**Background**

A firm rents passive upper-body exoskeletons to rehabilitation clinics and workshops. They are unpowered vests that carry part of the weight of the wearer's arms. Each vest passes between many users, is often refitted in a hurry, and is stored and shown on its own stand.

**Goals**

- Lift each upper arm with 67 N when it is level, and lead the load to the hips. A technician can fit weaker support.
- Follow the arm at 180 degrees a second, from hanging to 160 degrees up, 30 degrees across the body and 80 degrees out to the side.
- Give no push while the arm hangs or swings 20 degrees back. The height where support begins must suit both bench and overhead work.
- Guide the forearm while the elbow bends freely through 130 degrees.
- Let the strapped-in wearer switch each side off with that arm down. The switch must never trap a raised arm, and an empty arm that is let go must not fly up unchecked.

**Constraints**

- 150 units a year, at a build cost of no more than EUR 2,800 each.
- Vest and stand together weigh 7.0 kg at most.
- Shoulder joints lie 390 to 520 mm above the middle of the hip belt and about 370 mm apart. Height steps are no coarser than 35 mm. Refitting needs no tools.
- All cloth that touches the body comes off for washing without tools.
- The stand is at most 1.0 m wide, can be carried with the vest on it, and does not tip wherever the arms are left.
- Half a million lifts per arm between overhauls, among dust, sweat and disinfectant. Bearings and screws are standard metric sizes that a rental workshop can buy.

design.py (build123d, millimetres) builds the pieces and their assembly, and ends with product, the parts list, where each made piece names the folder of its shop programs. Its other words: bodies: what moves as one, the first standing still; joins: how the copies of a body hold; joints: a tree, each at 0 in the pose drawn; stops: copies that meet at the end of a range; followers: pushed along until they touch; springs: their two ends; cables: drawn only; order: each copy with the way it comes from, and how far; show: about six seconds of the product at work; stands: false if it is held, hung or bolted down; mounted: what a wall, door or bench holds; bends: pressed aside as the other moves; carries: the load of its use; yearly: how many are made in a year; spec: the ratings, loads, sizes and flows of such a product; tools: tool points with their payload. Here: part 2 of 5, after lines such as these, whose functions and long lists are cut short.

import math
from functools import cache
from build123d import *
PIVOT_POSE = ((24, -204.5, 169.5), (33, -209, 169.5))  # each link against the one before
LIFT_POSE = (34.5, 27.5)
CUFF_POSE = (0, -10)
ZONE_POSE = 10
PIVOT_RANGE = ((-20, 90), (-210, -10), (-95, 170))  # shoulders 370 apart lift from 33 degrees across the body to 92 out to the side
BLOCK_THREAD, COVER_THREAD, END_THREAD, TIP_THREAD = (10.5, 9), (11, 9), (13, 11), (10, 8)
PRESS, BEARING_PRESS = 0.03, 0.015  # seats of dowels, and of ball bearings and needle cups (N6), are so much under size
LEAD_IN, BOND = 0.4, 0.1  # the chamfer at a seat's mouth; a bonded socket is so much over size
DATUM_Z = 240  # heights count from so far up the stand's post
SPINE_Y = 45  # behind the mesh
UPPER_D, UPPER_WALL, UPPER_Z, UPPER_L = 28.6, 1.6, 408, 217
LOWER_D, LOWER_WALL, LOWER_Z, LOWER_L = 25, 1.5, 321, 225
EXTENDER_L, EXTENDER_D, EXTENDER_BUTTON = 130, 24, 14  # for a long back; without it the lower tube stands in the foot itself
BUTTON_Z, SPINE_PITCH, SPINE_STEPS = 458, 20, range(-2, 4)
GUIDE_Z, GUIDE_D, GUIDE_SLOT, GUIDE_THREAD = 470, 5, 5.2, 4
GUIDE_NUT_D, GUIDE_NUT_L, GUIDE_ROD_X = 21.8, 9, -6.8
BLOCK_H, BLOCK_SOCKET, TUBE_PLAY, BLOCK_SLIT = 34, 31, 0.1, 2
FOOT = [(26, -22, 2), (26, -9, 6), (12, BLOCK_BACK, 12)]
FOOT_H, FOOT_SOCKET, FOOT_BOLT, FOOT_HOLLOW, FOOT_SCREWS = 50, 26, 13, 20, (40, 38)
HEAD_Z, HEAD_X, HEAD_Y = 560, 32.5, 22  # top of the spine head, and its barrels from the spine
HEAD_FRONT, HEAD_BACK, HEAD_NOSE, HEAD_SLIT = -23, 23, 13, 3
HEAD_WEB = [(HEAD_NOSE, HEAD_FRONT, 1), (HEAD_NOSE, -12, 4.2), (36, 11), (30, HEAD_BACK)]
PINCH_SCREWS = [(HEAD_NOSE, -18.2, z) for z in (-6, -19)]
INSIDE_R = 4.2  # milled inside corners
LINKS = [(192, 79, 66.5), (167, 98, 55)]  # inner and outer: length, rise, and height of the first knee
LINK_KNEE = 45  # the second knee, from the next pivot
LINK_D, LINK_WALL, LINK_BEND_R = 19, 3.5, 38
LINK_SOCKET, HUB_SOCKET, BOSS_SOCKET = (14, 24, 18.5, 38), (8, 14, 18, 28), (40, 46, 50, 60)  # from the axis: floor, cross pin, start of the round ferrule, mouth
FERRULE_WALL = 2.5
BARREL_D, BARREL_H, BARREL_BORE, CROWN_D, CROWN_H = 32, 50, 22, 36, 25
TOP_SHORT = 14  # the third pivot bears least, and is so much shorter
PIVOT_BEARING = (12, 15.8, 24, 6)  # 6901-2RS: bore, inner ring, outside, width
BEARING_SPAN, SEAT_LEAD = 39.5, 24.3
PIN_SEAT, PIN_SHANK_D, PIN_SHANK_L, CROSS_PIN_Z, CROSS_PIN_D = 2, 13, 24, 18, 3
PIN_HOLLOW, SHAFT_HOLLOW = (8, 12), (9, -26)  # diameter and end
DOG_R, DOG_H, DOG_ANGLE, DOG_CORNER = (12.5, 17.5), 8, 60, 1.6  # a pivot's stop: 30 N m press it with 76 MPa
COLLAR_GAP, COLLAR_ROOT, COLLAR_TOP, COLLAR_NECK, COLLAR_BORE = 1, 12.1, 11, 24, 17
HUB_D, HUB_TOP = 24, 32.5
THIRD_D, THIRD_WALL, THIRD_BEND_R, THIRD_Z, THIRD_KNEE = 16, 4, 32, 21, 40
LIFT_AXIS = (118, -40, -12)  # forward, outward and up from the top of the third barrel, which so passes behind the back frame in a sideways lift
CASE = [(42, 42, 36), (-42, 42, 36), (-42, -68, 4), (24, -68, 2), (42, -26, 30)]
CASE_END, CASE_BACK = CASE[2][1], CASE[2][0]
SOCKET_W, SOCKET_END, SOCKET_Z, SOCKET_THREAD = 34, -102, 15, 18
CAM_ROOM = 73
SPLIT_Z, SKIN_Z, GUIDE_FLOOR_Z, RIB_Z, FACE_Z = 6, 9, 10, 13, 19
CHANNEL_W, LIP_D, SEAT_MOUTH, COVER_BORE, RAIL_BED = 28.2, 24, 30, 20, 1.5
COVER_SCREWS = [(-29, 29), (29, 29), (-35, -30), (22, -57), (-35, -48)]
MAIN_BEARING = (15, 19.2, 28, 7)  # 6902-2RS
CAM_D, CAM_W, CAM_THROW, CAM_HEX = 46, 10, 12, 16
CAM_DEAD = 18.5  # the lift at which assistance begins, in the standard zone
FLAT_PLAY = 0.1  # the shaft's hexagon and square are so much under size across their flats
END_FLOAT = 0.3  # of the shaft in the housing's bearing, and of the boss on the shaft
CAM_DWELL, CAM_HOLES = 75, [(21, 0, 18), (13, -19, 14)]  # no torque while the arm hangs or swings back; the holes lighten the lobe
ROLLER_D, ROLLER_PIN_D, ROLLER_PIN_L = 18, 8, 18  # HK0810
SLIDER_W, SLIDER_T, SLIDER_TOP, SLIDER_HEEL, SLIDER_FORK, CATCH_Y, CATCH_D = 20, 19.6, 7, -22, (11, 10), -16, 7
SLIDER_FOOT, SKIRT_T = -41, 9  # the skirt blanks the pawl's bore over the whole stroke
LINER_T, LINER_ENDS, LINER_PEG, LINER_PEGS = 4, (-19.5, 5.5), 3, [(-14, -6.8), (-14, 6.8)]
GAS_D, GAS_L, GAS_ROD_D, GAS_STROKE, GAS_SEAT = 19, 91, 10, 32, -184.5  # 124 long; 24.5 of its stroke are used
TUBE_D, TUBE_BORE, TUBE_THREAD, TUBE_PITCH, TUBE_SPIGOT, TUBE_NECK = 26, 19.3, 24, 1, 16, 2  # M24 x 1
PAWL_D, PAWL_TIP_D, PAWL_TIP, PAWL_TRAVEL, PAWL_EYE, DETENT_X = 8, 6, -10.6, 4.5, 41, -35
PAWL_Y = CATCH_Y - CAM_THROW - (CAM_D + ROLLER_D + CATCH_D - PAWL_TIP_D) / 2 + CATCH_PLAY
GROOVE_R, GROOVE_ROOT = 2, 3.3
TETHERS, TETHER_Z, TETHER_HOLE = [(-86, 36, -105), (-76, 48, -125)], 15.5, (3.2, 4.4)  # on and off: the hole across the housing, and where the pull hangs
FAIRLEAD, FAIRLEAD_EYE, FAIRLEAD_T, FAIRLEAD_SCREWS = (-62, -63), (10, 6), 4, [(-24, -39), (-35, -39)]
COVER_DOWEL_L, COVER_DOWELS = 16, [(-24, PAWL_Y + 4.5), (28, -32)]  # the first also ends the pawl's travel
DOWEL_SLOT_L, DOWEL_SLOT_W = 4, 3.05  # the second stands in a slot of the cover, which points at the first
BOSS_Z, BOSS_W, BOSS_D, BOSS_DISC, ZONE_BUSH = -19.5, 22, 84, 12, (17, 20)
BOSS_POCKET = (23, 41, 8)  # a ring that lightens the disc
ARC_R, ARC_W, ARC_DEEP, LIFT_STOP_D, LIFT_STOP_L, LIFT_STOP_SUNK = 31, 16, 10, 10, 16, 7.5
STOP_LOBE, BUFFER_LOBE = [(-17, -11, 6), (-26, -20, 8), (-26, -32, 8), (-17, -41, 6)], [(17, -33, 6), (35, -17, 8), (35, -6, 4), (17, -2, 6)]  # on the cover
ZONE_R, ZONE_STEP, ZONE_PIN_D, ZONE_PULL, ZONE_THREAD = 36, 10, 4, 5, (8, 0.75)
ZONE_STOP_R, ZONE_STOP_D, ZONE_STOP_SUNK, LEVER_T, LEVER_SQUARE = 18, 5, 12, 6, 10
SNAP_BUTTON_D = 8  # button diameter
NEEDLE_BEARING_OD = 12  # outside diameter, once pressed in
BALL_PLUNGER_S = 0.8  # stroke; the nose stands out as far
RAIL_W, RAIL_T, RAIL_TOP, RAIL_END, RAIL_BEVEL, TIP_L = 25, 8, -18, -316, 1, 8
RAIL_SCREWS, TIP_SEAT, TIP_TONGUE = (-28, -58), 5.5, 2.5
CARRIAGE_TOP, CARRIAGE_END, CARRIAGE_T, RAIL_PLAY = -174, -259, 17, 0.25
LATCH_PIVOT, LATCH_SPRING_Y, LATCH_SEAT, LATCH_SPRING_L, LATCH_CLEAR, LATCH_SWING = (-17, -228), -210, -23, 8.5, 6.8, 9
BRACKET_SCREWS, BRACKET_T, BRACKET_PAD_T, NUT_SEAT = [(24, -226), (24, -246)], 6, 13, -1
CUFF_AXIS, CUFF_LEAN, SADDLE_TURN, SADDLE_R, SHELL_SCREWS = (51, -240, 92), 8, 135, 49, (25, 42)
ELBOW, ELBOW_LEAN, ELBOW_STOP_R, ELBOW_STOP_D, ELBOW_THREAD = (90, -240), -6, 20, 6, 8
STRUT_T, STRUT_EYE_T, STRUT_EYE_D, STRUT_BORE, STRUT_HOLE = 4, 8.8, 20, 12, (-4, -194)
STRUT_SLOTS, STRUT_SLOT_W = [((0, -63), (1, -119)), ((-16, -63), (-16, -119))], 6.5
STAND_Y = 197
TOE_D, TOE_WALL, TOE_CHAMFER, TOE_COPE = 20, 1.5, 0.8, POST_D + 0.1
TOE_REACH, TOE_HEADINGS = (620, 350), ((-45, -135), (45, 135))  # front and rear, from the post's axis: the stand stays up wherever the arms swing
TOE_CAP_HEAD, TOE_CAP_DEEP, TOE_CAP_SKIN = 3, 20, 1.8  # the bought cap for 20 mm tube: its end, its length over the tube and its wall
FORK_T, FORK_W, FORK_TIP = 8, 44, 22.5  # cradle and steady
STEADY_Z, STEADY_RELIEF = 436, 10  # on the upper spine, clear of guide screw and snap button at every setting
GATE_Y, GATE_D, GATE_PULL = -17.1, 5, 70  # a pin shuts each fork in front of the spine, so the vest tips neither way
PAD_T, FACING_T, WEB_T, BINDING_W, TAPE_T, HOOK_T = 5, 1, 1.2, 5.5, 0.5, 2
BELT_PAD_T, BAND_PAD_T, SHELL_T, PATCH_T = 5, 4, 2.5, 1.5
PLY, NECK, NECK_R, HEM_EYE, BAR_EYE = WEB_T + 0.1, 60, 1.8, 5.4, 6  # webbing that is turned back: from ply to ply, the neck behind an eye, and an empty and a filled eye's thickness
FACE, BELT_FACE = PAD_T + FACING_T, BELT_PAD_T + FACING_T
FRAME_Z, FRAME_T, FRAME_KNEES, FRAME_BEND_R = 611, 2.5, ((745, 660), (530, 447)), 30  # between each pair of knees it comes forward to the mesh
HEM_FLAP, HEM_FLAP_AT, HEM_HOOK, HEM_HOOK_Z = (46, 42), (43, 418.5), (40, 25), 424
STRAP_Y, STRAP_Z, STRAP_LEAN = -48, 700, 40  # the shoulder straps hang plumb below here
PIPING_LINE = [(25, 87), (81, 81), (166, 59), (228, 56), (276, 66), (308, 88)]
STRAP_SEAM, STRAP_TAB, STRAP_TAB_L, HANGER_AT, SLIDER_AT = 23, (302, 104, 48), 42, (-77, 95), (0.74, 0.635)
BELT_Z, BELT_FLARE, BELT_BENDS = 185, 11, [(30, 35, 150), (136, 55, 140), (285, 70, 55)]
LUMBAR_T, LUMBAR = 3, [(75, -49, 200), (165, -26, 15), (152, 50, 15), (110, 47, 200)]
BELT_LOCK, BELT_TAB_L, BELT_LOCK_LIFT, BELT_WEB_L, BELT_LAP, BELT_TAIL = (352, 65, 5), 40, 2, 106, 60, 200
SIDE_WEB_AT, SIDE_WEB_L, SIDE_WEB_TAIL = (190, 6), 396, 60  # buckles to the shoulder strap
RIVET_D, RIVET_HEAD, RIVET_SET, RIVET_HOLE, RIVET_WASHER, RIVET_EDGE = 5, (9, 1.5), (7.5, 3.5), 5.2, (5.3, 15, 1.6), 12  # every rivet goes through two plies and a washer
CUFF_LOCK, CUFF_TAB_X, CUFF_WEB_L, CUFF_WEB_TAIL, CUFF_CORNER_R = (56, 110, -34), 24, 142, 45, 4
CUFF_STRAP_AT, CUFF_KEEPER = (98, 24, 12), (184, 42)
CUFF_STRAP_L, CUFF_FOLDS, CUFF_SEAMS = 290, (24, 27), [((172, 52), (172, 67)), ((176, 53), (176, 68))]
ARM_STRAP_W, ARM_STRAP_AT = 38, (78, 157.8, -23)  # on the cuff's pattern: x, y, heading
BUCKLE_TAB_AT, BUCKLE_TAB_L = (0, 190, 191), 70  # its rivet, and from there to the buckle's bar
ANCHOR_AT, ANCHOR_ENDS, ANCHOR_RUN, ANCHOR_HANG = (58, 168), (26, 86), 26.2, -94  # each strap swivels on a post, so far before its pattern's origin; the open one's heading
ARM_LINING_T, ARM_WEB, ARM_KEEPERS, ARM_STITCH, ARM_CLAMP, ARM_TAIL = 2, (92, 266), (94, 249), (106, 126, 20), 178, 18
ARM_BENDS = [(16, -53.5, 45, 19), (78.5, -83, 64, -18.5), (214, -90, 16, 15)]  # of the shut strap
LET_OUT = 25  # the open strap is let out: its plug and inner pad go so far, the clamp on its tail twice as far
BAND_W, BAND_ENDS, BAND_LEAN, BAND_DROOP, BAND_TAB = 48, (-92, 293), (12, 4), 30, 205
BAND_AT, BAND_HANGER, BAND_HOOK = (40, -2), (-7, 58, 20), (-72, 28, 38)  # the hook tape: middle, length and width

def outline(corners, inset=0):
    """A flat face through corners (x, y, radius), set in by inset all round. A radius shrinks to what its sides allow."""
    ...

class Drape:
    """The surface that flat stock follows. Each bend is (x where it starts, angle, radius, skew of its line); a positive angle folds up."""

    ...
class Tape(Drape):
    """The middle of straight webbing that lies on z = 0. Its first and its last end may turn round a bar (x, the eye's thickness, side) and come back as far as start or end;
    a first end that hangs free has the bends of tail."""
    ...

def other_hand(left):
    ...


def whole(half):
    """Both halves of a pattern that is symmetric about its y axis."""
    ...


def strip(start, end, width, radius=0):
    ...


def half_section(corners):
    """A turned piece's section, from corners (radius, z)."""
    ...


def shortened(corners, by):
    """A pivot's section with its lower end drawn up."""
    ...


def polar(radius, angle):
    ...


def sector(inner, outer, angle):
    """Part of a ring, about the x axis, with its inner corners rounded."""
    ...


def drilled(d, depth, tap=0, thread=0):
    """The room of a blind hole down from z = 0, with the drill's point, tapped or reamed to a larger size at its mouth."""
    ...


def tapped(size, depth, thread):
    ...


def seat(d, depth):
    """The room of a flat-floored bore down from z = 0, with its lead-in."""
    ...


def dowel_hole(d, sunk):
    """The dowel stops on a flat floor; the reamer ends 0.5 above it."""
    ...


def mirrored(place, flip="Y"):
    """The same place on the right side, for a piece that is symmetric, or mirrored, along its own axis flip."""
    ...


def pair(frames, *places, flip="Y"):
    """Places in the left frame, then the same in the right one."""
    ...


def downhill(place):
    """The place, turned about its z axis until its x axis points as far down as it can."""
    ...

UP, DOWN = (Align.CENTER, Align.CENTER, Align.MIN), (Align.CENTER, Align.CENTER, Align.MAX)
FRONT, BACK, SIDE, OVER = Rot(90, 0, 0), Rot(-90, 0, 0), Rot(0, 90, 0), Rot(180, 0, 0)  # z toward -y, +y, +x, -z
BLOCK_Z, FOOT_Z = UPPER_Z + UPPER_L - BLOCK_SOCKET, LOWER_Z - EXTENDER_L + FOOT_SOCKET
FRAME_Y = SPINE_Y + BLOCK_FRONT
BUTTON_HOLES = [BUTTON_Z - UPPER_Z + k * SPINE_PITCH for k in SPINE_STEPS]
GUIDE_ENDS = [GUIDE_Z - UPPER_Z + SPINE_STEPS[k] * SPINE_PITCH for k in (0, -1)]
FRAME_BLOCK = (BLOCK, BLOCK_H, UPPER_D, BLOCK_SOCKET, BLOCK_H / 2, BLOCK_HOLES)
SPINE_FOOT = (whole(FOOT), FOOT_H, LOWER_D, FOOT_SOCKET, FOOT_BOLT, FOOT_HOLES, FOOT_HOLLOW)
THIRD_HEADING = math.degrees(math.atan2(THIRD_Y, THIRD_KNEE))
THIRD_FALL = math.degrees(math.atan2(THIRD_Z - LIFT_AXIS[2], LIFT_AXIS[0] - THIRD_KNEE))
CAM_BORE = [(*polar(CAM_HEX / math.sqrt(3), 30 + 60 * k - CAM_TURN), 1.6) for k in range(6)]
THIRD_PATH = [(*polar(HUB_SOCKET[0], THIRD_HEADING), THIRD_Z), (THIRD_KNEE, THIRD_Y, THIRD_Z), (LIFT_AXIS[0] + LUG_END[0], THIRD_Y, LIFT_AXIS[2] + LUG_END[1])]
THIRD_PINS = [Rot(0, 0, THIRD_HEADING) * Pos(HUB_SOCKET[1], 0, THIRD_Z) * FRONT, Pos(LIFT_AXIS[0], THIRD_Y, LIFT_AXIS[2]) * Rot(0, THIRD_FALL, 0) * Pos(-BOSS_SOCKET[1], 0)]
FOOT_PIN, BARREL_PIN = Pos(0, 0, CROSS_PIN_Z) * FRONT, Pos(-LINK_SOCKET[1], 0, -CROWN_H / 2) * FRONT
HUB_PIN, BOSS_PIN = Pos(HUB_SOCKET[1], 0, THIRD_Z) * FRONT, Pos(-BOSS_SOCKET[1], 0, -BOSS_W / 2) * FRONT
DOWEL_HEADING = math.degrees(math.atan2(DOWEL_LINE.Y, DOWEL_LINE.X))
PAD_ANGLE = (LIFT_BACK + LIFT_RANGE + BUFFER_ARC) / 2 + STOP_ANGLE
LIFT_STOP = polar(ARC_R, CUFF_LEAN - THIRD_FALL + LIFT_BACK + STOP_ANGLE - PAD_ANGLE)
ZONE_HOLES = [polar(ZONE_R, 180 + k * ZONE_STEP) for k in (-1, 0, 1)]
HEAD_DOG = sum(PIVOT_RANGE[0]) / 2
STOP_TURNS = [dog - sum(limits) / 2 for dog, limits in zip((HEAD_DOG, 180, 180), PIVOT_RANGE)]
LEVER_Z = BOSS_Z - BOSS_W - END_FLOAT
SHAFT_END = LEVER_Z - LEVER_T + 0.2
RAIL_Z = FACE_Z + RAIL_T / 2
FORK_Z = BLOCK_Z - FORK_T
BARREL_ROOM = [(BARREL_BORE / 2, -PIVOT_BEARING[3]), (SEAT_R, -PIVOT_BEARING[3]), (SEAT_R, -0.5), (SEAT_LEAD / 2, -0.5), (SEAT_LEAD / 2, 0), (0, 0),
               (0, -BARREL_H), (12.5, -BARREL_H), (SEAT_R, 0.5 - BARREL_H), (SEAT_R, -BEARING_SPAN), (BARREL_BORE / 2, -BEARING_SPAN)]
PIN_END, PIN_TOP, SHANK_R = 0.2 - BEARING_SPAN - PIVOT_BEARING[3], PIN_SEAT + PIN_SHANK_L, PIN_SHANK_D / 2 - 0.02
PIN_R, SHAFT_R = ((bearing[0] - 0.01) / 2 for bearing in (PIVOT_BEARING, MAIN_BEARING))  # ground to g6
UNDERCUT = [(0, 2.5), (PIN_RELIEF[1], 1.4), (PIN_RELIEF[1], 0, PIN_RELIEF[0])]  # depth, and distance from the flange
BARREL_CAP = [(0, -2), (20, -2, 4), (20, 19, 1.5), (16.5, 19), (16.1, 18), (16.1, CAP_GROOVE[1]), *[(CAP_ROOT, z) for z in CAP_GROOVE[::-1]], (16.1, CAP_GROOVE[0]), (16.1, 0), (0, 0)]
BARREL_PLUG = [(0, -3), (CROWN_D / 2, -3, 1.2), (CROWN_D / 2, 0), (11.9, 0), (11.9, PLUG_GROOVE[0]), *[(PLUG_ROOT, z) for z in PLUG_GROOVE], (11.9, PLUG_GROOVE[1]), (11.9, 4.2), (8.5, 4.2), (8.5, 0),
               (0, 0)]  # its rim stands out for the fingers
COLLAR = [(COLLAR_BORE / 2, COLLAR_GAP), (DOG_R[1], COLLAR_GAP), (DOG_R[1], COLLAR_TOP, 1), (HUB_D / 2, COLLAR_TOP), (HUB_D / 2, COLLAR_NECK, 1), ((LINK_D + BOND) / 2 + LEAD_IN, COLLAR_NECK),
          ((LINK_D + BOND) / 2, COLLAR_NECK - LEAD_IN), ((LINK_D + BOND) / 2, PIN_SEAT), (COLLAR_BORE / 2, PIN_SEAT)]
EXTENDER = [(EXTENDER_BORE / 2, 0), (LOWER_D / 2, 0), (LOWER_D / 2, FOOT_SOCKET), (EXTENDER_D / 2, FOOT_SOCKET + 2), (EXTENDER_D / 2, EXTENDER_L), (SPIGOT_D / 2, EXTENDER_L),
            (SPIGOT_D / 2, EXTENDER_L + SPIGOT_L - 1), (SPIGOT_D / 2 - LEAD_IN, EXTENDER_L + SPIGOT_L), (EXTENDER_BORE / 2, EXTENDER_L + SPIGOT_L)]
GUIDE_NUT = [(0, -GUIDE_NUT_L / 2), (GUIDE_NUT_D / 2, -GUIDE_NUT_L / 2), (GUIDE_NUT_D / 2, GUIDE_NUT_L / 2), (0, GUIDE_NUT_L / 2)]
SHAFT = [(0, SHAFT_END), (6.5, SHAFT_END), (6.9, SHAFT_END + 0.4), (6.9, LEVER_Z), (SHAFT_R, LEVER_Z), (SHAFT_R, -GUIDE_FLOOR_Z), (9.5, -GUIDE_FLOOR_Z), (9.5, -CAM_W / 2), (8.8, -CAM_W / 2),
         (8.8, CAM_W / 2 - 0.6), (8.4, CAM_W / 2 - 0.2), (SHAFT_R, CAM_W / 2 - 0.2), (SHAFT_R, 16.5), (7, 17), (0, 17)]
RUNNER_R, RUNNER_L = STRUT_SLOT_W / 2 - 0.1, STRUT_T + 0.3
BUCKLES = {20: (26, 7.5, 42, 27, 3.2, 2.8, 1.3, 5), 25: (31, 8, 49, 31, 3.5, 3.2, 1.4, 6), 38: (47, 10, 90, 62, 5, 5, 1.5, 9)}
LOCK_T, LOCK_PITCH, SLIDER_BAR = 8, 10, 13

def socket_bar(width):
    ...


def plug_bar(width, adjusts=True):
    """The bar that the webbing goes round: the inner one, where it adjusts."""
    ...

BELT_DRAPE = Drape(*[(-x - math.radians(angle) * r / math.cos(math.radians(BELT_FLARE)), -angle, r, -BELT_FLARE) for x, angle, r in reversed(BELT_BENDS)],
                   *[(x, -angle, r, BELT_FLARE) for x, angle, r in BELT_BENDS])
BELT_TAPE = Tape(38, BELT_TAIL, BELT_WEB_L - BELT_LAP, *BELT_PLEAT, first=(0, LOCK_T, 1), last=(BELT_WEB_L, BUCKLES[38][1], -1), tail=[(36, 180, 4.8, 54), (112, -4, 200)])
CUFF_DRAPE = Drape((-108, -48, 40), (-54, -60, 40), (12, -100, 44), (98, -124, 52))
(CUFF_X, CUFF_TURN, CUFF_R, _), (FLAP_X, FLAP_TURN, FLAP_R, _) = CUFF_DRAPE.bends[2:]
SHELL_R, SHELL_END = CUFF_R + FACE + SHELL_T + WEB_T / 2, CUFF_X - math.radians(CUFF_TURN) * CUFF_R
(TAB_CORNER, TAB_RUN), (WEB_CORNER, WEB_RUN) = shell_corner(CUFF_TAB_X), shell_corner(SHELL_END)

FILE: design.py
CUFF_TAB_TAPE = Tape(25, -RIVET_EDGE, -RIVET_EDGE, TAB_CORNER, last=(TAB_RUN - LOCK_PITCH / 2, LOCK_T, 1))
CUFF_TAB_AT = (CUFF_TAB_X, CUFF_LOCK[1] - polar(TAB_RUN, CUFF_LOCK[2])[1])
SHELL_RIVETS = [ANCHOR_AT, CUFF_TAB_AT, BUCKLE_TAB_AT[:2]]
CUFF_TAPE = Tape(25, CUFF_WEB_TAIL, CUFF_WEB_L, (WEB_CORNER[0] - LOCK_PITCH / 2, *WEB_CORNER[1:]),
                 (WEB_RUN - LOCK_PITCH / 2 + (FLAP_X - SHELL_END) / polar(1, CUFF_LOCK[2])[0], FLAP_TURN, SHELL_R - CUFF_R + FLAP_R, -CUFF_LOCK[2]), first=(0, LOCK_T, 1))
CUFF_STRAP_DRAPES = [Drape((2, -125, 52 + FACE, -CUFF_STRAP_AT[2]), (138, 91, 5.2, -CUFF_STRAP_AT[2]), (156, -180, 2.6, skew)) for skew in CUFF_FOLDS]
BUCKLE_TAB_TAPE = Tape(25, -RIVET_EDGE, -RIVET_EDGE, (13, CUFF_DRAPE.bends[1][1], 44, 180 - BUCKLE_TAB_AT[2]), last=(BUCKLE_TAB_L, BUCKLES[25][1], 1))
SHUT_TAPE = Tape(25, ARM_WEB[0], ARM_CLAMP - ARM_TAIL, *ARM_BENDS, last=(ARM_WEB[1], BAR_EYE, 1))
OPEN_TAPE = Tape(25, ARM_WEB[0], ARM_CLAMP - ARM_TAIL + 2 * LET_OUT, (157, -11, 200), last=(ARM_WEB[1] + LET_OUT, BAR_EYE, 1))
ARM_PULL_DRAPE = Drape((7, 40, 8))
OPEN_ANCHOR_TAPE = Tape(25, *ANCHOR_ENDS, (14, 44, 7.4, 41), first=(-RIVET_EDGE, HEM_EYE, 1))
SHUT_ANCHOR_TAPE = Tape(25, *[x - ANCHOR_RUN for x in ANCHOR_ENDS], (-ANCHOR_RUN, -26, SHELL_R, ARM_STRAP_AT[2]), ARM_BENDS[0], first=(-ANCHOR_RUN - RIVET_EDGE, HEM_EYE, 1))
BAND_HANGER_DRAPES = [Drape(), Drape((14, BAND_DROOP, 3))]
BAND_DRAPE = Drape((-45, -100, 7), (20, -180, 49), (187, -80, 44.5))


# Frames, for the left side and, before it is mirrored, for the right one
def chain(angles):
    places = [SPINE * Pos(HEAD_X, HEAD_Y, HEAD_Z) * Rot(0, 0, angles[0])]
    for (length, rise, _), angle in zip(LINKS, angles[1:]):
        places.append(places[-1] * Pos(length, 0, rise) * Rot(0, 0, angle))
    return places


def roller_reach(lift):
    """From the lift axis to the roller's centre."""
    along, across = polar(CAM_THROW, max(lift - CAM_DEAD - ZONE_POSE, 0))
    return along + math.sqrt(((CAM_D + ROLLER_D) / 2) ** 2 - across ** 2)


def on_cuff(x, y, heading, height):
    return CUFF_DRAPE.at(x, y, height) * Rot(0, 0, heading)


def link_path(length, rise, knee):
    """A link's centre line: up out of one barrel, and over into the crown of the next."""
    height = rise - CROWN_H / 2
    return [(0, 0, PIN_SEAT), (0, 0, knee), *[(length - LINK_KNEE, 0, height)] * (knee < height), (length - LINK_SOCKET[0], 0, height)]


DATUM = Pos(0, 0, DATUM_Z)
SPINE = DATUM * Pos(0, SPINE_Y)
INNER, OUTER, THIRD = zip(*map(chain, PIVOT_POSE))
PIVOTS = [INNER[0], OUTER[0], THIRD[0], *map(mirrored, (INNER[1], OUTER[1], THIRD[1]))]
SHOULDER = [frame * Pos(LIFT_AXIS) * FRONT for frame in THIRD]
BOSS = [frame * Rot(0, 0, -THIRD_FALL) for frame in SHOULDER]
ZONE = [frame * Rot(0, 0, ZONE_POSE) for frame in BOSS]
ARM = [frame * Rot(0, 0, lift - CUFF_LEAN) for frame, lift in zip(SHOULDER, LIFT_POSE)]
FOLLOWER = [frame * Pos(0, -roller_reach(lift)) for frame, lift in zip(ARM, LIFT_POSE)]
SWITCH = [frame * Pos(PAWL_TIP + PAWL_TRAVEL, PAWL_Y) * Rot(0, -90, 0) for frame in ARM]  # pushed in: the springs are locked off
CARRIAGE = [frame * Pos(0, setting, RAIL_Z) for frame, setting in zip(ARM, CUFF_POSE)]
SADDLE = Pos(0, 0, -RAIL_Z) * Pos(CUFF_AXIS) * Rot(0, 0, CUFF_LEAN) * Rot(0, -SADDLE_TURN, 0) * Pos(0, 0, SADDLE_R)
INSERTS = [SADDLE * Pos(0, y, FACE + SHELL_T) * OVER for y in SHELL_SCREWS]
WRAP = [frame * SADDLE for frame in CARRIAGE]
HINGE = [frame * Pos(*ELBOW, (BRACKET_PAD_T - BRACKET_T - CARRIAGE_T) / 2) * Rot(0, 0, ELBOW_LEAN) for frame in CARRIAGE]
FOREARM = [frame * Pos(0, 0, 1 + STRUT_EYE_T / 2) for frame in HINGE]
RUNNERS = [frame * Pos(*STRUT_SLOTS[1][1], -RUNNER_L / 2) for frame in FOREARM]
BAND_HANGERS = [frame * Pos(0, 0, -0.8) * Rot(0, 0, lean - 90) * OVER for frame, lean in zip(RUNNERS, BAND_LEAN)]
BAND = [frame * drape.at(*BAND_AT, WEB_T) * Rot(0, 0, 90) for frame, drape in zip(BAND_HANGERS, BAND_HANGER_DRAPES)]
CUFF_TABS = [frame * on_cuff(*CUFF_TAB_AT, CUFF_LOCK[2], FACE + SHELL_T) for frame in WRAP]
CUFF_LOCKS = [frame * on_cuff(*CUFF_LOCK, FACE + SHELL_T) * Pos(-LOCK_PITCH / 2, 0) for frame in WRAP]
CUFF_STRAPS = [frame * on_cuff(*CUFF_STRAP_AT, FACE) * Pos(-2, 0) for frame in WRAP]
BUCKLE_TABS = [frame * on_cuff(*BUCKLE_TAB_AT, FACE + SHELL_T) for frame in WRAP]
ARM_SOCKETS = pair(BUCKLE_TABS, BUCKLE_TAB_TAPE.under(BUCKLE_TAB_L) * Pos(socket_bar(25), 0))
SHUT_STRAP = mirrored(WRAP[1] * on_cuff(*ARM_STRAP_AT, FACE + SHELL_T))
RIVETS = pair(WRAP, *[CUFF_DRAPE.at(*spot, FACE + SHELL_T + WEB_T + PLY) for spot in SHELL_RIVETS])
ANCHOR = WRAP[0] * on_cuff(*ANCHOR_AT, ANCHOR_HANG, FACE + SHELL_T)
OPEN_STRAP = ANCHOR * OPEN_ANCHOR_TAPE.under(ANCHOR_RUN)
ARM_STRAPS = [(OPEN_STRAP, OPEN_TAPE, LET_OUT), (SHUT_STRAP, SHUT_TAPE, 0)]
OPEN_TIP = OPEN_STRAP * OPEN_TAPE.under(ARM_WEB[1] + LET_OUT)
SNAP = SPINE * Plane((0, 0, BUTTON_Z), (0, 0, 1), (0, 1, 0)).location
EXTENDER_SNAP = SPINE * Plane((0, 0, LOWER_Z + EXTENDER_BUTTON), (0, 0, 1), (1, 0, 0)).location
BACK_FRAME = DATUM * Pos(0, FRAME_Y, FRAME_Z) * FRONT * Rot(0, 0, -90)
STRAPS = [DATUM * Pos(0, STRAP_Y, STRAP_Z) * FRONT * Rot(0, 0, -90)] * 2
STRAP_END = Pos(*STRAP_TAB[:2], FACE) * Rot(0, 0, STRAP_TAB[2]) * Pos(STRAP_TAB_L, 0)
PIPING_PATH = Spline(*PIPING_LINE)
SLIDERS = pair([frame * Plane(PIPING_PATH @ u, PIPING_PATH % u, (0, 0, 1)).location * Pos(0, 0, FACE) * Rot(0, 0, -90) for frame, u in zip(STRAPS, SLIDER_AT)])
SHORT_CHEST, LONG_CHEST = (place * Pos(SLIDER_BAR, 0) for place in SLIDERS)
HIPS = [DATUM * Pos(0, SPINE_Y + FOOT[0][1] - LUMBAR_T - BELT_FACE, BELT_Z) * FRONT * Rot(0, 180, 0)] * 2  # seen from outside, the belt's x runs to the right hip
BELT_LOCKS = [frame * BELT_DRAPE.at(*BELT_LOCK[:2], BELT_FACE) * Rot(0, 0, BELT_LOCK[2]) for frame in HIPS]
SIDE_WEBS = pair([downhill(frame * BELT_DRAPE.at(*SIDE_WEB_AT, BELT_FACE)) for frame in HIPS])[::-1]
BELT_ADJUSTERS = [frame * Pos(0, 0, LOCK_T / 2) * Rot(0, -BELT_LOCK_LIFT, 0) * Pos(0, 0, -LOCK_T / 2) for frame in BELT_LOCKS]
BELT_END = Plane(BELT_ADJUSTERS[0] * Pos(LOCK_PITCH, 0) * BELT_TAPE.under(BELT_WEB_L) * Pos(0, 0, WEB_T - BUCKLES[38][1]))
BELT_BUCKLE = Plane(((socket_bar(38) - plug_bar(38, False)) / 2, BELT_END.origin.Y, BELT_END.origin.Z), (1, 0, 0), (0, BELT_END.z_dir.Y, BELT_END.z_dir.Z)).location
STAND = DATUM * Pos(0, STAND_Y)
FRONT_TOES, REAR_TOES = ([Pos(0, STAND_Y, TOE_CAP_SKIN + TOE_D / 2) * Rot(0, 0, heading) * Pos(reach, 0) * Rot(0, -90, 0) for heading in headings] for reach, headings in zip(TOE_REACH, TOE_HEADINGS))
GATES = [STAND * Pos(FORK_W / 2, SPINE_Y - STAND_Y + GATE_Y, z + FORK_T / 2) * SIDE for z in (FORK_Z, STEADY_Z)]
PINS = [pair(frames, Rot(0, 0, turn))[side] for side in (0, 1) for frames, turn in ((INNER, 0), (OUTER, 0), (THIRD, THIRD_HEADING))]
BARRELS = [[frame * Pos(length, 0, rise) for frame in frames] for frames, (length, rise, _) in zip((INNER, OUTER), LINKS)]
SOCKET_PINS = [pair(frames, place)[side] for side in (0, 1) for frames, place in zip((*BARRELS, THIRD, THIRD), (BARREL_PIN, BARREL_PIN, *THIRD_PINS))]
LINERS = pair(FOLLOWER, *[Plane((side * SLIDER_W / 2, 0), (0, 1, 0), (side, 0, 0)).location for side in (-1, 1)])
SHAFTS = pair(ZONE)
MAIN_BEARINGS = pair(ARM, Pos(0, 0, GUIDE_FLOOR_Z), OVER * Pos(0, 0, GUIDE_FLOOR_Z))
KNOBS = pair(ZONE, Pos(-ZONE_R, 0, LEVER_Z - LEVER_T) * OVER)
SPRING_SEATS = pair(ARM, Pos(0, GAS_SEAT) * BACK)
DETENTS = pair(ARM, Pos(DETENT_X, PAWL_Y, GROOVE_ROOT + BALL_PLUNGER_S) * OVER)
TETHER_PULLS = pair(ARM, *[Pos(x, y, TETHER_Z) * BACK for _, x, y in TETHERS])
LATCH_SPRINGS = pair(CARRIAGE, Pos(LATCH_SEAT, LATCH_SPRING_Y) * SIDE)
ARM_PLUGS = [OPEN_TIP * Pos(plug_bar(25), 0) * Rot(0, 0, 180), ARM_SOCKETS[1]]
CLAMPS = [frame * tape.under(ARM_CLAMP + 2 * out) for frame, tape, out in ARM_STRAPS]
PULL_TABS = [frame * tape.at(ARM_CLAMP - ARM_TAIL + 4 + 2 * out, 0, PLY + WEB_T / 2) * Rot(0, 0, 180) * Pos(-4, 0) for frame, tape, out in ARM_STRAPS]
KEEPERS = [[frame * tape.under(x + out) for frame, tape, out in ARM_STRAPS] for x in ARM_KEEPERS]
HEM = [DATUM * FRONT * Pos(HEM_FLAP_AT[0], 0, -FRAME_T)] * 2
STRAP_PULL = Pos((OPEN_TIP * Pos(14, 0, 20)).position)


def on_pivots(z, turn=Location()):
    """The same place in all six pivots; what lies at the lower end lies higher in the short third ones."""
    return [pivot * Pos(0, 0, z + TOP_SHORT * (k % 3 == 2 and z <= -BEARING_SPAN)) * turn for k, pivot in enumerate(PIVOTS)]


# Spine
def make_upper_spine():
    with BuildPart() as tube:
        with BuildSketch():
            Circle(UPPER_D / 2)
            Circle(UPPER_D / 2 - UPPER_WALL, mode=Mode.SUBTRACT)
        extrude(amount=UPPER_L)
        with Locations(*[Pos(0, 0, z) * BACK for z in BUTTON_HOLES]):
            Cylinder((SNAP_BUTTON_D + 0.5) / 2, UPPER_D, align=UP, mode=Mode.SUBTRACT)
        with Locations(Pos(0, 0, HEAD_Z - CROWN_H / 2 - UPPER_Z) * BACK):
            Cylinder(5.1 / 2, UPPER_D, align=UP, mode=Mode.SUBTRACT)
        with Locations(Pos(0, 0, BLOCK_Z + BLOCK_H / 2 - UPPER_Z) * BACK):
            Hole(5.5 / 2)
        with BuildSketch(Plane.YZ):  # keys the tubes against twisting and ends their travel
            with Locations((0, sum(GUIDE_ENDS) / 2)):
                SlotOverall(GUIDE_ENDS[1] - GUIDE_ENDS[0] + GUIDE_D, GUIDE_SLOT, rotation=90)
        extrude(amount=UPPER_D, mode=Mode.SUBTRACT)
    return tube.part


def make_lower_spine():
    with BuildPart() as tube:
        with BuildSketch():
            Circle(LOWER_D / 2)
            Circle(LOWER_D / 2 - LOWER_WALL, mode=Mode.SUBTRACT)
        extrude(amount=LOWER_L)
        with Locations(Pos(0, 0, BUTTON_Z - LOWER_Z) * BACK, Pos(0, 0, EXTENDER_BUTTON) * SIDE):
            Cylinder((SNAP_BUTTON_D + 0.3) / 2, LOWER_D, align=UP, mode=Mode.SUBTRACT)
        with Locations(Pos(0, 0, GUIDE_Z - LOWER_Z) * SIDE):
            Cylinder((GUIDE_THREAD + 0.1) / 2, LOWER_D, align=UP, mode=Mode.SUBTRACT)
        with Locations(Pos(0, 0, FOOT_SOCKET - FOOT_BOLT) * BACK):  # for the foot's lever, when the extender is left out
            Hole(5.5 / 2)
    return tube.part


def make_spine_extender():
    with BuildPart() as tube:
        revolve(half_section(EXTENDER), Axis.Z)
        with Locations(Pos(0, 0, EXTENDER_L + EXTENDER_BUTTON) * SIDE):
            Cylinder((SNAP_BUTTON_D + 0.3) / 2, LOWER_D, align=UP, mode=Mode.SUBTRACT)
        with Locations(Pos(0, 0, FOOT_SOCKET - FOOT_BOLT) * BACK):
            Hole(5.5 / 2)
    return tube.part


def make_guide_nut():
    """Inside the lower tube, whose wall is too thin for the guide screw's thread. A rod in its upright M4 hole holds it while it is bonded in."""
    thread = tapped(GUIDE_THREAD, *END_THREAD)
    with BuildPart() as nut:
        revolve(half_section(GUIDE_NUT), Axis.Z)
        with Locations(Pos(GUIDE_NUT_D / 2, 0) * SIDE):
            add(thread, mode=Mode.SUBTRACT)
        with Locations((GUIDE_ROD_X, 0)):
            Hole(GUIDE_THREAD / 2)
    return nut.part


def clamp_hole(size):
    """Across a slit at z = 0: clear above it, tapped below."""
    return Solid.revolve(half_section([(0, -30), (size / 2, -30), (size / 2, 0), (size / 2 + 0.25, 0), (size / 2 + 0.25, 30), (0, 30)]), 360, Axis.Z)


def end_block(plan, height, tube_d, socket, bolt, screws, hollow=0):
    """Slit across its cross bolt, which so draws both halves onto the tube"""
    with BuildPart() as block:
        extrude(outline(plan), amount=height)
        Cylinder((tube_d + TUBE_PLAY) / 2, socket, align=UP, mode=Mode.SUBTRACT)
        chamfer(block.faces().sort_by(Axis.Z)[0].inner_wires()[0].edges(), 0.5)
        chamfer(block.faces().sort_by(Axis.Z)[-1].edges(), 1.5)
        if hollow:
            Hole(hollow / 2)
        add(Pos(0, 0, bolt) * BACK * clamp_hole(5), mode=Mode.SUBTRACT)
        Box(2 * tube_d, BLOCK_SLIT, socket - 1, align=UP, mode=Mode.SUBTRACT)
        hole = tapped(5, *BLOCK_THREAD)
        with Locations(*[Pos(x, plan[0][1], z) * FRONT for x, z in screws]):
            add(hole, mode=Mode.SUBTRACT)
    return block.part


def make_frame_block():
    return end_block(*FRAME_BLOCK)


def make_spine_foot():
    return end_block(*SPINE_FOOT)


def barrel_room(short=0):
    return Solid.revolve(half_section(shortened(BARREL_ROOM, short)), 360, Axis.Z)


def make_spine_head():
    """Two screws pinch its slit nose onto the spine; a third, from behind, finds a hole in the tube."""
    barrels = whole([(HEAD_X, HEAD_Y)])
    web, bore, pinch = outline(whole(HEAD_WEB)), barrel_room(), clamp_hole(4)
    dogs = [Location(at, turn) * sector(*DOG_R, DOG_ANGLE) for at, turn in zip(barrels, (HEAD_DOG, 180 - HEAD_DOG))]
    with BuildPart() as head:
        with BuildSketch() as plan:
            add(web)
            with Locations(*barrels):
                Circle(CROWN_D / 2)
            fillet([v for v in plan.vertices() if HEAD_NOSE < abs(v.X) < HEAD_X + 10 and v.Y > -8], INSIDE_R)
        extrude(amount=-CROWN_H)
        with Locations(*barrels):
            Cylinder(BARREL_D / 2, BARREL_H, align=DOWN)
        chamfer(head.edges().group_by(Axis.Z)[0], 0.5)
        with Locations(*barrels):
            add(bore, mode=Mode.SUBTRACT)
        extrude(dogs, amount=DOG_H)
        add(Pos(0, 0, -CROWN_H) * OVER * seat(UPPER_D + TUBE_PLAY, CROWN_H), mode=Mode.SUBTRACT)
        with Locations((0, HEAD_FRONT)):
            Box(HEAD_SLIT, UPPER_D, CROWN_H, align=DOWN, mode=Mode.SUBTRACT)
        with Locations(*[Pos(0, y, z) * SIDE for _, y, z in PINCH_SCREWS]):
            add(pinch, mode=Mode.SUBTRACT)
        with Locations(Pos(0, 0, -CROWN_H / 2) * BACK):
            Cylinder(5 / 2, HEAD_BACK, align=UP, mode=Mode.SUBTRACT)
    return head.part


# Links
def turned(corners):
    with BuildPart() as piece:
        revolve(half_section(corners), Axis.Z)
    return piece.part


def ring(bore, outside, length, edge=0):
    with BuildPart() as piece:
        with BuildSketch():
            Circle(outside / 2)
            Circle(bore / 2, mode=Mode.SUBTRACT)
        extrude(amount=length)
        if edge:
            chamfer(piece.edges().filter_by(GeomType.CIRCLE), edge)
    return piece.part


def bent_tube(path, d, wall, radius):
    with BuildPart() as tube:
        with BuildLine() as line:
            FilletPolyline(*path, radius=radius)
        with BuildSketch(Plane(path[0], z_dir=Vector(path[1]) - Vector(path[0]))):
            Circle(d / 2)
            Circle(d / 2 - wall, mode=Mode.SUBTRACT)
        sweep(path=line.wire())
    return tube.part


def link_tube(length, rise, knee):
    with BuildPart() as tube:
        add(bent_tube(link_path(length, rise, knee), LINK_D, LINK_WALL, LINK_BEND_R))
        add(Pos(0, 0, PIN_SEAT) * OVER * seat(PIN_SHANK_D, PIN_SHANK_L + 2), mode=Mode.SUBTRACT)
        with Locations(FOOT_PIN, Pos(length, 0, rise) * BARREL_PIN):
            Cylinder((CROSS_PIN_D + 0.1) / 2, HUB_D, mode=Mode.SUBTRACT)
    return tube.part


def with_socket(body, axis, sizes, tube_d, pin):
    """The body with a round ferrule on its lug, bored for a link's tube and drilled for the cross pin that clocks it."""
    floor, _, start, mouth = sizes
    bore = axis.offset(mouth) * seat(tube_d + BOND, mouth - floor)
    with BuildPart() as piece:
        add(body)
        with BuildSketch(axis.offset(start)):
            Circle(tube_d / 2 + FERRULE_WALL)
        extrude(amount=mouth - start)
        add(bore, mode=Mode.SUBTRACT)
        with Locations(pin):
            Cylinder(CROSS_PIN_D / 2, HUB_D + 1, mode=Mode.SUBTRACT)
    return piece.part


def make_inner_link():
    return link_tube(*LINKS[0])


def make_outer_link():
    return link_tube(*LINKS[1])


def make_link_barrel(short=0):
    with BuildPart() as barrel:
        with BuildSketch() as plan:
            Circle(CROWN_D / 2)
            Rectangle(LINK_SOCKET[2], CROWN_H, align=(Align.MAX, Align.CENTER))
            fillet(plan.vertices().group_by(Axis.X)[1], INSIDE_R)
        extrude(amount=-CROWN_H)
        Cylinder(BARREL_D / 2, BARREL_H - short, align=DOWN)
        chamfer(barrel.edges().group_by(Axis.Z)[0], 0.5)
        add(barrel_room(short), mode=Mode.SUBTRACT)
        extrude(Rot(0, 0, 180) * sector(*DOG_R, DOG_ANGLE), amount=DOG_H)
    return with_socket(barrel.part, Plane((0, 0, -CROWN_H / 2), (0, 1, 0), (-1, 0, 0)), LINK_SOCKET, LINK_D, BARREL_PIN)


def make_top_barrel():
    return make_link_barrel(TOP_SHORT)


def stop_notch(j):
    """Under a link's foot; the dog of the barrel runs in it"""
    low, high = PIVOT_RANGE[j]
    return Rot(0, 0, STOP_TURNS[j]) * sector(COLLAR_ROOT, CROWN_D, high - low + DOG_ANGLE)


def stop_collar(j):
    with BuildPart() as collar:
        revolve(half_section(COLLAR), Axis.Z)
        extrude(stop_notch(j), amount=DOG_H + COLLAR_GAP, mode=Mode.SUBTRACT)
        with Locations(FOOT_PIN):
            Hole(CROSS_PIN_D / 2)
    return collar.part


def make_inner_collar():
    return stop_collar(0)


def make_left_outer_collar():
    return stop_collar(1)


def make_right_outer_collar():
    return other_hand(make_left_outer_collar())


def lug(length):
    """As wide as the hub, round about the origin and square at x = length."""
    with BuildSketch() as plan:
        with BuildLine():
            nose = CenterArc((0, 0), HUB_D / 2, 90, 180)
            Polyline(nose @ 1, (length, -HUB_D / 2), (length, HUB_D / 2), nose @ 0)
        make_face()
    return plan.face()

def make_left_third_hub():
    """x runs along the third link."""
    under = DOG_H + COLLAR_GAP
    plan, notch = Pos(0, 0, under) * lug(HUB_SOCKET[2]), Rot(0, 0, -THIRD_HEADING) * stop_notch(2)
    with BuildPart() as hub:
        extrude(plan, amount=HUB_TOP - under, dir=(0, 0, 1))
        chamfer(hub.edges().group_by(Axis.Z)[-1].sort_by(Axis.X)[:-1], 1)
        with Locations((0, 0, COLLAR_GAP)):
            Cylinder(DOG_R[1], COLLAR_TOP - COLLAR_GAP, align=UP)
        extrude(notch, amount=under, mode=Mode.SUBTRACT)
        Cylinder(COLLAR_BORE / 2, PIN_SEAT, align=UP, mode=Mode.SUBTRACT)
        add(Pos(0, 0, PIN_SEAT) * OVER * seat(PIN_SHANK_D, PIN_SHANK_L + 0.5), mode=Mode.SUBTRACT)
        with Locations(FOOT_PIN):
            Hole(CROSS_PIN_D / 2)
    return with_socket(hub.part, Plane((0, 0, THIRD_Z), (0, 1, 0), (1, 0, 0)), HUB_SOCKET, THIRD_D, HUB_PIN)


def make_right_third_hub():
    return other_hand(make_left_third_hub())


@cache
def make_left_third_link():
    with BuildPart() as tube:
        add(bent_tube(THIRD_PATH, THIRD_D, THIRD_WALL, THIRD_BEND_R))
        with Locations(*THIRD_PINS):
            Cylinder((CROSS_PIN_D + 0.1) / 2, HUB_D, mode=Mode.SUBTRACT)
    return tube.part


def make_right_third_link():
    return other_hand(make_left_third_link())


def make_shoulder_boss():
    """The third link's end, z = 0 toward the actuator: seat for the main shaft's bush, arc slot for the lift stop, three zone holes."""
    plan = Rot(0, 0, 180) * lug(BOSS_SOCKET[2])
    zone, dowel = drilled(ZONE_PIN_D + 0.1, ZONE_PULL + 0.5), dowel_hole(ZONE_STOP_D, ZONE_STOP_SUNK)
    with BuildPart() as boss:
        Cylinder(BOSS_D / 2, BOSS_DISC, align=DOWN)
        extrude(plan, amount=BOSS_W, dir=(0, 0, -1))
        fillet([e for e in boss.edges().filter_by(Axis.Z) if -BOSS_D / 2 < e.center().X < -ARC_R], INSIDE_R)
        with BuildSketch():
            SlotArc(Edge.make_three_point_arc(*[polar(ARC_R, a) for a in (-PAD_ANGLE, 0, PAD_ANGLE)]), ARC_W)
        extrude(amount=-ARC_DEEP, mode=Mode.SUBTRACT)
        with BuildSketch():
            Circle(BOSS_POCKET[1] / 2)
            Circle(BOSS_POCKET[0] / 2, mode=Mode.SUBTRACT)
        extrude(amount=-BOSS_POCKET[2], mode=Mode.SUBTRACT)
        Hole((MAIN_BEARING[0] + 0.5) / 2)
        add(seat(*ZONE_BUSH), mode=Mode.SUBTRACT)
        with Locations(*[Pos(x, y, -BOSS_W) * OVER for x, y in ZONE_HOLES]):
            add(zone, mode=Mode.SUBTRACT)
        with Locations(Pos(-ZONE_STOP_R, 0, -BOSS_W) * OVER):
            add(dowel, mode=Mode.SUBTRACT)
    return with_socket(boss.part, Plane((0, 0, -BOSS_W / 2), (0, 1, 0), (-1, 0, 0)), BOSS_SOCKET, THIRD_D, BOSS_PIN)


def pivot_section(short, undercut=UNDERCUT):
    journal = [(0, PIN_END), (5.5, PIN_END), (PIN_R, PIN_END + 0.5), *[(PIN_R - deep, -z, *r) for deep, z, *r in undercut]]
    shank = [*[(SHANK_R - deep, PIN_SEAT + z, *r) for deep, z, *r in undercut[::-1]], (SHANK_R, PIN_TOP - 1), (6.1, PIN_TOP), (0, PIN_TOP)]
    return shortened([*journal, (7.8, 0), (7.8, 0.5), (8.2, 0.9), (8.2, PIN_SEAT), *shank], short)


def make_pivot_pin(short=0):
    thread, hollow = tapped(5, *END_THREAD), drilled(PIN_HOLLOW[0], PIN_TOP - PIN_HOLLOW[1])
    with BuildPart() as pin:
        revolve(half_section(pivot_section(short)), Axis.Z)
        with Locations((0, 0, PIN_TOP)):
            add(hollow, mode=Mode.SUBTRACT)
        with Locations(Pos(0, 0, PIN_END + short) * OVER):
            add(thread, mode=Mode.SUBTRACT)
        with Locations(FOOT_PIN):  # the shank slips in on its adhesive, and is turned until the cross pin passes
            Hole((CROSS_PIN_D + 0.2) / 2)
    return pin.part


def make_top_pin():
    return make_pivot_pin(TOP_SHORT)


def make_pivot_spacer(short=0):
    return ring(12.2, 15.5, BEARING_SPAN - PIVOT_BEARING[3] - short, 0.3)


def make_top_spacer():
    return make_pivot_spacer(TOP_SHORT)


def make_barrel_cap():
    return turned(BARREL_CAP)


def make_barrel_plug():
    return turned(BARREL_PLUG)


# Actuator
def rib(width, end, radius=0):
    return [(-width / 2, width / 2, width / 2), (-width / 2, end, radius), (width / 2, end, radius), (width / 2, width / 2, width / 2)]


def bearing_seat():
    r, shoulder = (MAIN_BEARING[2] - BEARING_PRESS) / 2, GUIDE_FLOOR_Z + MAIN_BEARING[3]
    return Solid.revolve(half_section([(0, 0), (SEAT_MOUTH / 2, 0), (SEAT_MOUTH / 2, GUIDE_FLOOR_Z), (r + LEAD_IN, GUIDE_FLOOR_Z), (r, GUIDE_FLOOR_Z + LEAD_IN), (r, shoulder),
                                       (LIP_D / 2, shoulder), (LIP_D / 2, shoulder + 0.5), (0, shoulder + 0.5)]), 360, Axis.Z)


@cache
def make_left_housing(cross_holes=True):
    half = SOCKET_W / 2
    plan = outline([*CASE[:3], (-half, CASE_END, 5.2), (-half, SOCKET_END, 3), (half, SOCKET_END, 3), (half, CASE_END, 5.2), *CASE[3:]])
    ribs = outline([(-half, half, half), (-half, PAWL_Y + 8, 5.2), (CASE_BACK, PAWL_Y + 8, 4), (CASE_BACK, CASE_END, 4), (-half, CASE_END, 5.2), *rib(SOCKET_W, SOCKET_END, 3)[1:]])
    socket = outline([(-half, CASE_END, 3), (-half, SOCKET_END, 3), (half, SOCKET_END, 3), (half, CASE_END, 3)])
    core, deep = (TUBE_THREAD - TUBE_PITCH) / 2, CASE_END + 2 - SOCKET_END
    spring_bore = Solid.revolve(half_section([(0, 0), (0, -deep), (core, -deep), (core, -SOCKET_THREAD), (TUBE_THREAD / 2, -SOCKET_THREAD), (TUBE_THREAD / 2, 0)]), 360, Axis.Z)
    screw, short_screw, dowel = tapped(3, *COVER_THREAD), tapped(3, *TIP_THREAD), dowel_hole(3, COVER_DOWEL_L - SKIN_Z + SPLIT_Z)
    with BuildPart() as housing:
        extrude(Pos(0, 0, -SPLIT_Z) * plan, amount=SPLIT_Z + SKIN_Z)
        extrude(ribs, amount=RIB_Z)
        extrude(outline(rib(SOCKET_W, SOCKET_END, 3)), amount=FACE_Z + RAIL_BED)
        extrude(socket, amount=-SOCKET_Z)
        with Locations((0, 0, FACE_Z)):  # bed for the rail
            Box(RAIL_W + 0.1, -2 * SOCKET_END, RAIL_BED, align=UP, mode=Mode.SUBTRACT)
        Cylinder(CAM_ROOM / 2, 2 * SPLIT_Z, mode=Mode.SUBTRACT)
        extrude(Pos(0, 0, -SPLIT_Z) * outline(rib(CHANNEL_W, CASE_END, INSIDE_R)), amount=SPLIT_Z + GUIDE_FLOOR_Z, mode=Mode.SUBTRACT)
        add(bearing_seat(), mode=Mode.SUBTRACT)
        with Locations(Pos(0, SOCKET_END) * FRONT):
            add(spring_bore, mode=Mode.SUBTRACT)
        with Locations((DETENT_X, PAWL_Y)):
            Cylinder(4 / 2, RIB_Z, align=UP, mode=Mode.SUBTRACT)
        with Locations(*[(0, y) for y in RAIL_SCREWS]):
            Hole(5 / 2)
        with Locations(*[Pos(x, y, -SPLIT_Z) * OVER for x, y in COVER_DOWELS]):
            add(dowel, mode=Mode.SUBTRACT)
        with Locations(*[(x, y, SKIN_Z) for x, y in FAIRLEAD_SCREWS]):
            add(short_screw, mode=Mode.SUBTRACT)
        with Locations(*[Pos(x, y, -SPLIT_Z) * OVER for x, y in COVER_SCREWS]):
            add(screw, mode=Mode.SUBTRACT)
        if cross_holes:  # for the pawl and the tether, drilled after the outline is milled
            add(Pos(CASE_BACK, PAWL_Y) * SIDE * OVER * seat(PAWL_D, -CASE_BACK), mode=Mode.SUBTRACT)
            with Locations(*[Pos(side * half, y, TETHER_Z) * Rot(0, 90 * side, 0) for y, _, _ in TETHERS for side in (-1, 1)]):
                CounterSinkHole(TETHER_HOLE[0] / 2, TETHER_HOLE[1] / 2, half + 1, 90)
    return housing.part


def make_right_housing(cross_holes=True):
    return other_hand(make_left_housing(cross_holes))


@cache
def make_left_cover():
    end, half = CASE_END + 0.2, SOCKET_W / 2
    ridge = outline([(-half, half, half), *STOP_LOBE, (-half, end), (half, end), *BUFFER_LOBE, (half, half, half)])  # one lobe holds the lift stop, the other keeps the squeezed buffer in its slot
    plan = outline([(x, max(y, end), radius) for x, y, radius in CASE])
    with BuildPart() as cover:
        extrude(Pos(0, 0, -SPLIT_Z) * plan, amount=SPLIT_Z - SKIN_Z)
        extrude(Pos(0, 0, -SPLIT_Z) * ridge, amount=SPLIT_Z - FACE_Z)
        with Locations((0, end, -RIB_Z)):
            Box(2 * SOCKET_W, -2 * end - BOSS_D, FACE_Z, align=DOWN, mode=Mode.SUBTRACT)
        extrude(outline(rib(CHANNEL_W, SOCKET_END)), amount=-GUIDE_FLOOR_Z, mode=Mode.SUBTRACT)
        add(OVER * bearing_seat(), mode=Mode.SUBTRACT)
        Hole(COVER_BORE / 2)
        add(Pos(*LIFT_STOP, -FACE_Z) * OVER * dowel_hole(LIFT_STOP_D, LIFT_STOP_SUNK), mode=Mode.SUBTRACT)
        with Locations(COVER_DOWELS[0]):
            Hole(3 / 2)
        with BuildSketch():
            with Locations(COVER_DOWELS[1]):
                SlotOverall(DOWEL_SLOT_L, DOWEL_SLOT_W, rotation=DOWEL_HEADING)
        extrude(amount=-SKIN_Z, mode=Mode.SUBTRACT)
        with Locations(*COVER_SCREWS):
            Hole(3.4 / 2)
    return cover.part


def make_right_cover():
    return other_hand(make_left_cover())


def make_main_shaft():
    thread, hollow = tapped(5, *END_THREAD), drilled(SHAFT_HOLLOW[0], SHAFT[-1][1] - SHAFT_HOLLOW[1])
    with BuildPart() as shaft:
        revolve(half_section(SHAFT), Axis.Z)
        with Locations((0, 0, SHAFT[-1][1])):
            add(hollow, mode=Mode.SUBTRACT)
        with BuildSketch():  # hexagon for the cam
            Circle(CAM_HEX)
            RegularPolygon((CAM_HEX - FLAT_PLAY) / 2, 6, major_radius=False, rotation=30, mode=Mode.SUBTRACT)
        extrude(amount=CAM_W / 2, both=True, mode=Mode.SUBTRACT)
        with BuildSketch(Plane.XY.offset(LEVER_Z)):  # square for the zone lever
            Circle(LEVER_SQUARE)
            Rectangle(LEVER_SQUARE - FLAT_PLAY, LEVER_SQUARE - FLAT_PLAY, mode=Mode.SUBTRACT)
        extrude(amount=-LEVER_T, mode=Mode.SUBTRACT)
        with Locations(Pos(0, 0, SHAFT_END) * OVER):
            add(thread, mode=Mode.SUBTRACT)
    return shaft.part


def make_cam():
    """A dwell, then an eccentric. The spring's lever is greatest, 12.8 mm, near 90 degrees of lift: 1285 N give 16.5 N m. Less friction, the 1.8 N m of the
    vest's own arm and the 25 N that the spring's open valve drags at 180 degrees a second, that is 67 N at the cuff, 195 from the axis. The track bears 950 MPa."""
    hexagon = outline(CAM_BORE)
    with BuildPart() as cam:
        with BuildSketch():
            with BuildLine():
                dwell = CenterArc((0, 0), CAM_THROW + CAM_D / 2, -CAM_DWELL, CAM_DWELL)
                fall = CenterArc((CAM_THROW, 0), CAM_D / 2, 0, 180)
                TangentArc(fall @ 1, dwell @ 0, tangent=fall % 1)
            make_face()
            add(hexagon, mode=Mode.SUBTRACT)
            for x, y, size in CAM_HOLES:
                with Locations((x, y)):
                    Circle(size / 2, mode=Mode.SUBTRACT)
        extrude(amount=CAM_W / 2, both=True)
        chamfer([e for e in cam.edges().filter_by(Plane.XY) if math.hypot((e @ 0).X, (e @ 0).Y) < 0.6 * CAM_HEX], LEAD_IN)
    return cam.part


def make_cam_spacer():
    return ring(15.1, 19, GUIDE_FLOOR_Z - CAM_W / 2 - END_FLOAT, 0.3)


def make_boss_spacer():
    return ring(15.1, 19.6, -BOSS_Z - GUIDE_FLOOR_Z - MAIN_BEARING[3], 0.3)


def make_roller():
    return ring(NEEDLE_BEARING_OD - BEARING_PRESS, ROLLER_D, CAM_W, 0.4)


def make_slider():
    """The pawl finds its catch only while the arm is down; at any other lift it meets the slider's side or skirt, and its detent draws it back."""
    half, pin = SLIDER_W / 2, dowel_hole(ROLLER_PIN_D, (SLIDER_T + ROLLER_PIN_L) / 2)
    with BuildPart() as slider:
        extrude(outline([(-half, SLIDER_TOP, 4), (-half, SLIDER_HEEL), (half, SLIDER_HEEL), (half, SLIDER_TOP, 4)]), amount=SLIDER_T / 2, both=True)
        Box(SLIDER_W, -SLIDER_FOOT, SKIRT_T, align=(Align.CENTER, Align.MAX, Align.CENTER))
        Box(SLIDER_W, 2 * SLIDER_FORK[1], SLIDER_FORK[0], mode=Mode.SUBTRACT)
        add(Pos(0, 0, SLIDER_T / 2) * pin, mode=Mode.SUBTRACT)
        Hole(LINER_PEG / 2)  # vents the pin's seat
        with Locations(Pos(-half, CATCH_Y) * SIDE):
            Cylinder(CATCH_D / 2, PAWL_TRAVEL, align=UP, mode=Mode.SUBTRACT)
        with Locations(*[Pos(0, y, z) * SIDE for y, z in LINER_PEGS]):
            Hole(LINER_PEG / 2)
    return slider.part


def make_guide_liner():
    """A shoe on each side of the slider, milled to thickness and held by two pegs. x runs up the guide; a slot clears the pawl."""
    with BuildPart() as liner:
        with BuildSketch():
            add(outline(strip(*LINER_ENDS, 2 * GUIDE_FLOOR_Z - 0.2, 1)))
            with Locations((LINER_ENDS[0], 0)):
                SlotCenterToCenter(2 * (CATCH_Y - LINER_ENDS[0]), CATCH_D + 0.5, mode=Mode.SUBTRACT)
        extrude(amount=LINER_T)
        with Locations(*LINER_PEGS):
            Cylinder((LINER_PEG + 0.06) / 2, LINER_PEG, align=DOWN)
    return liner.part
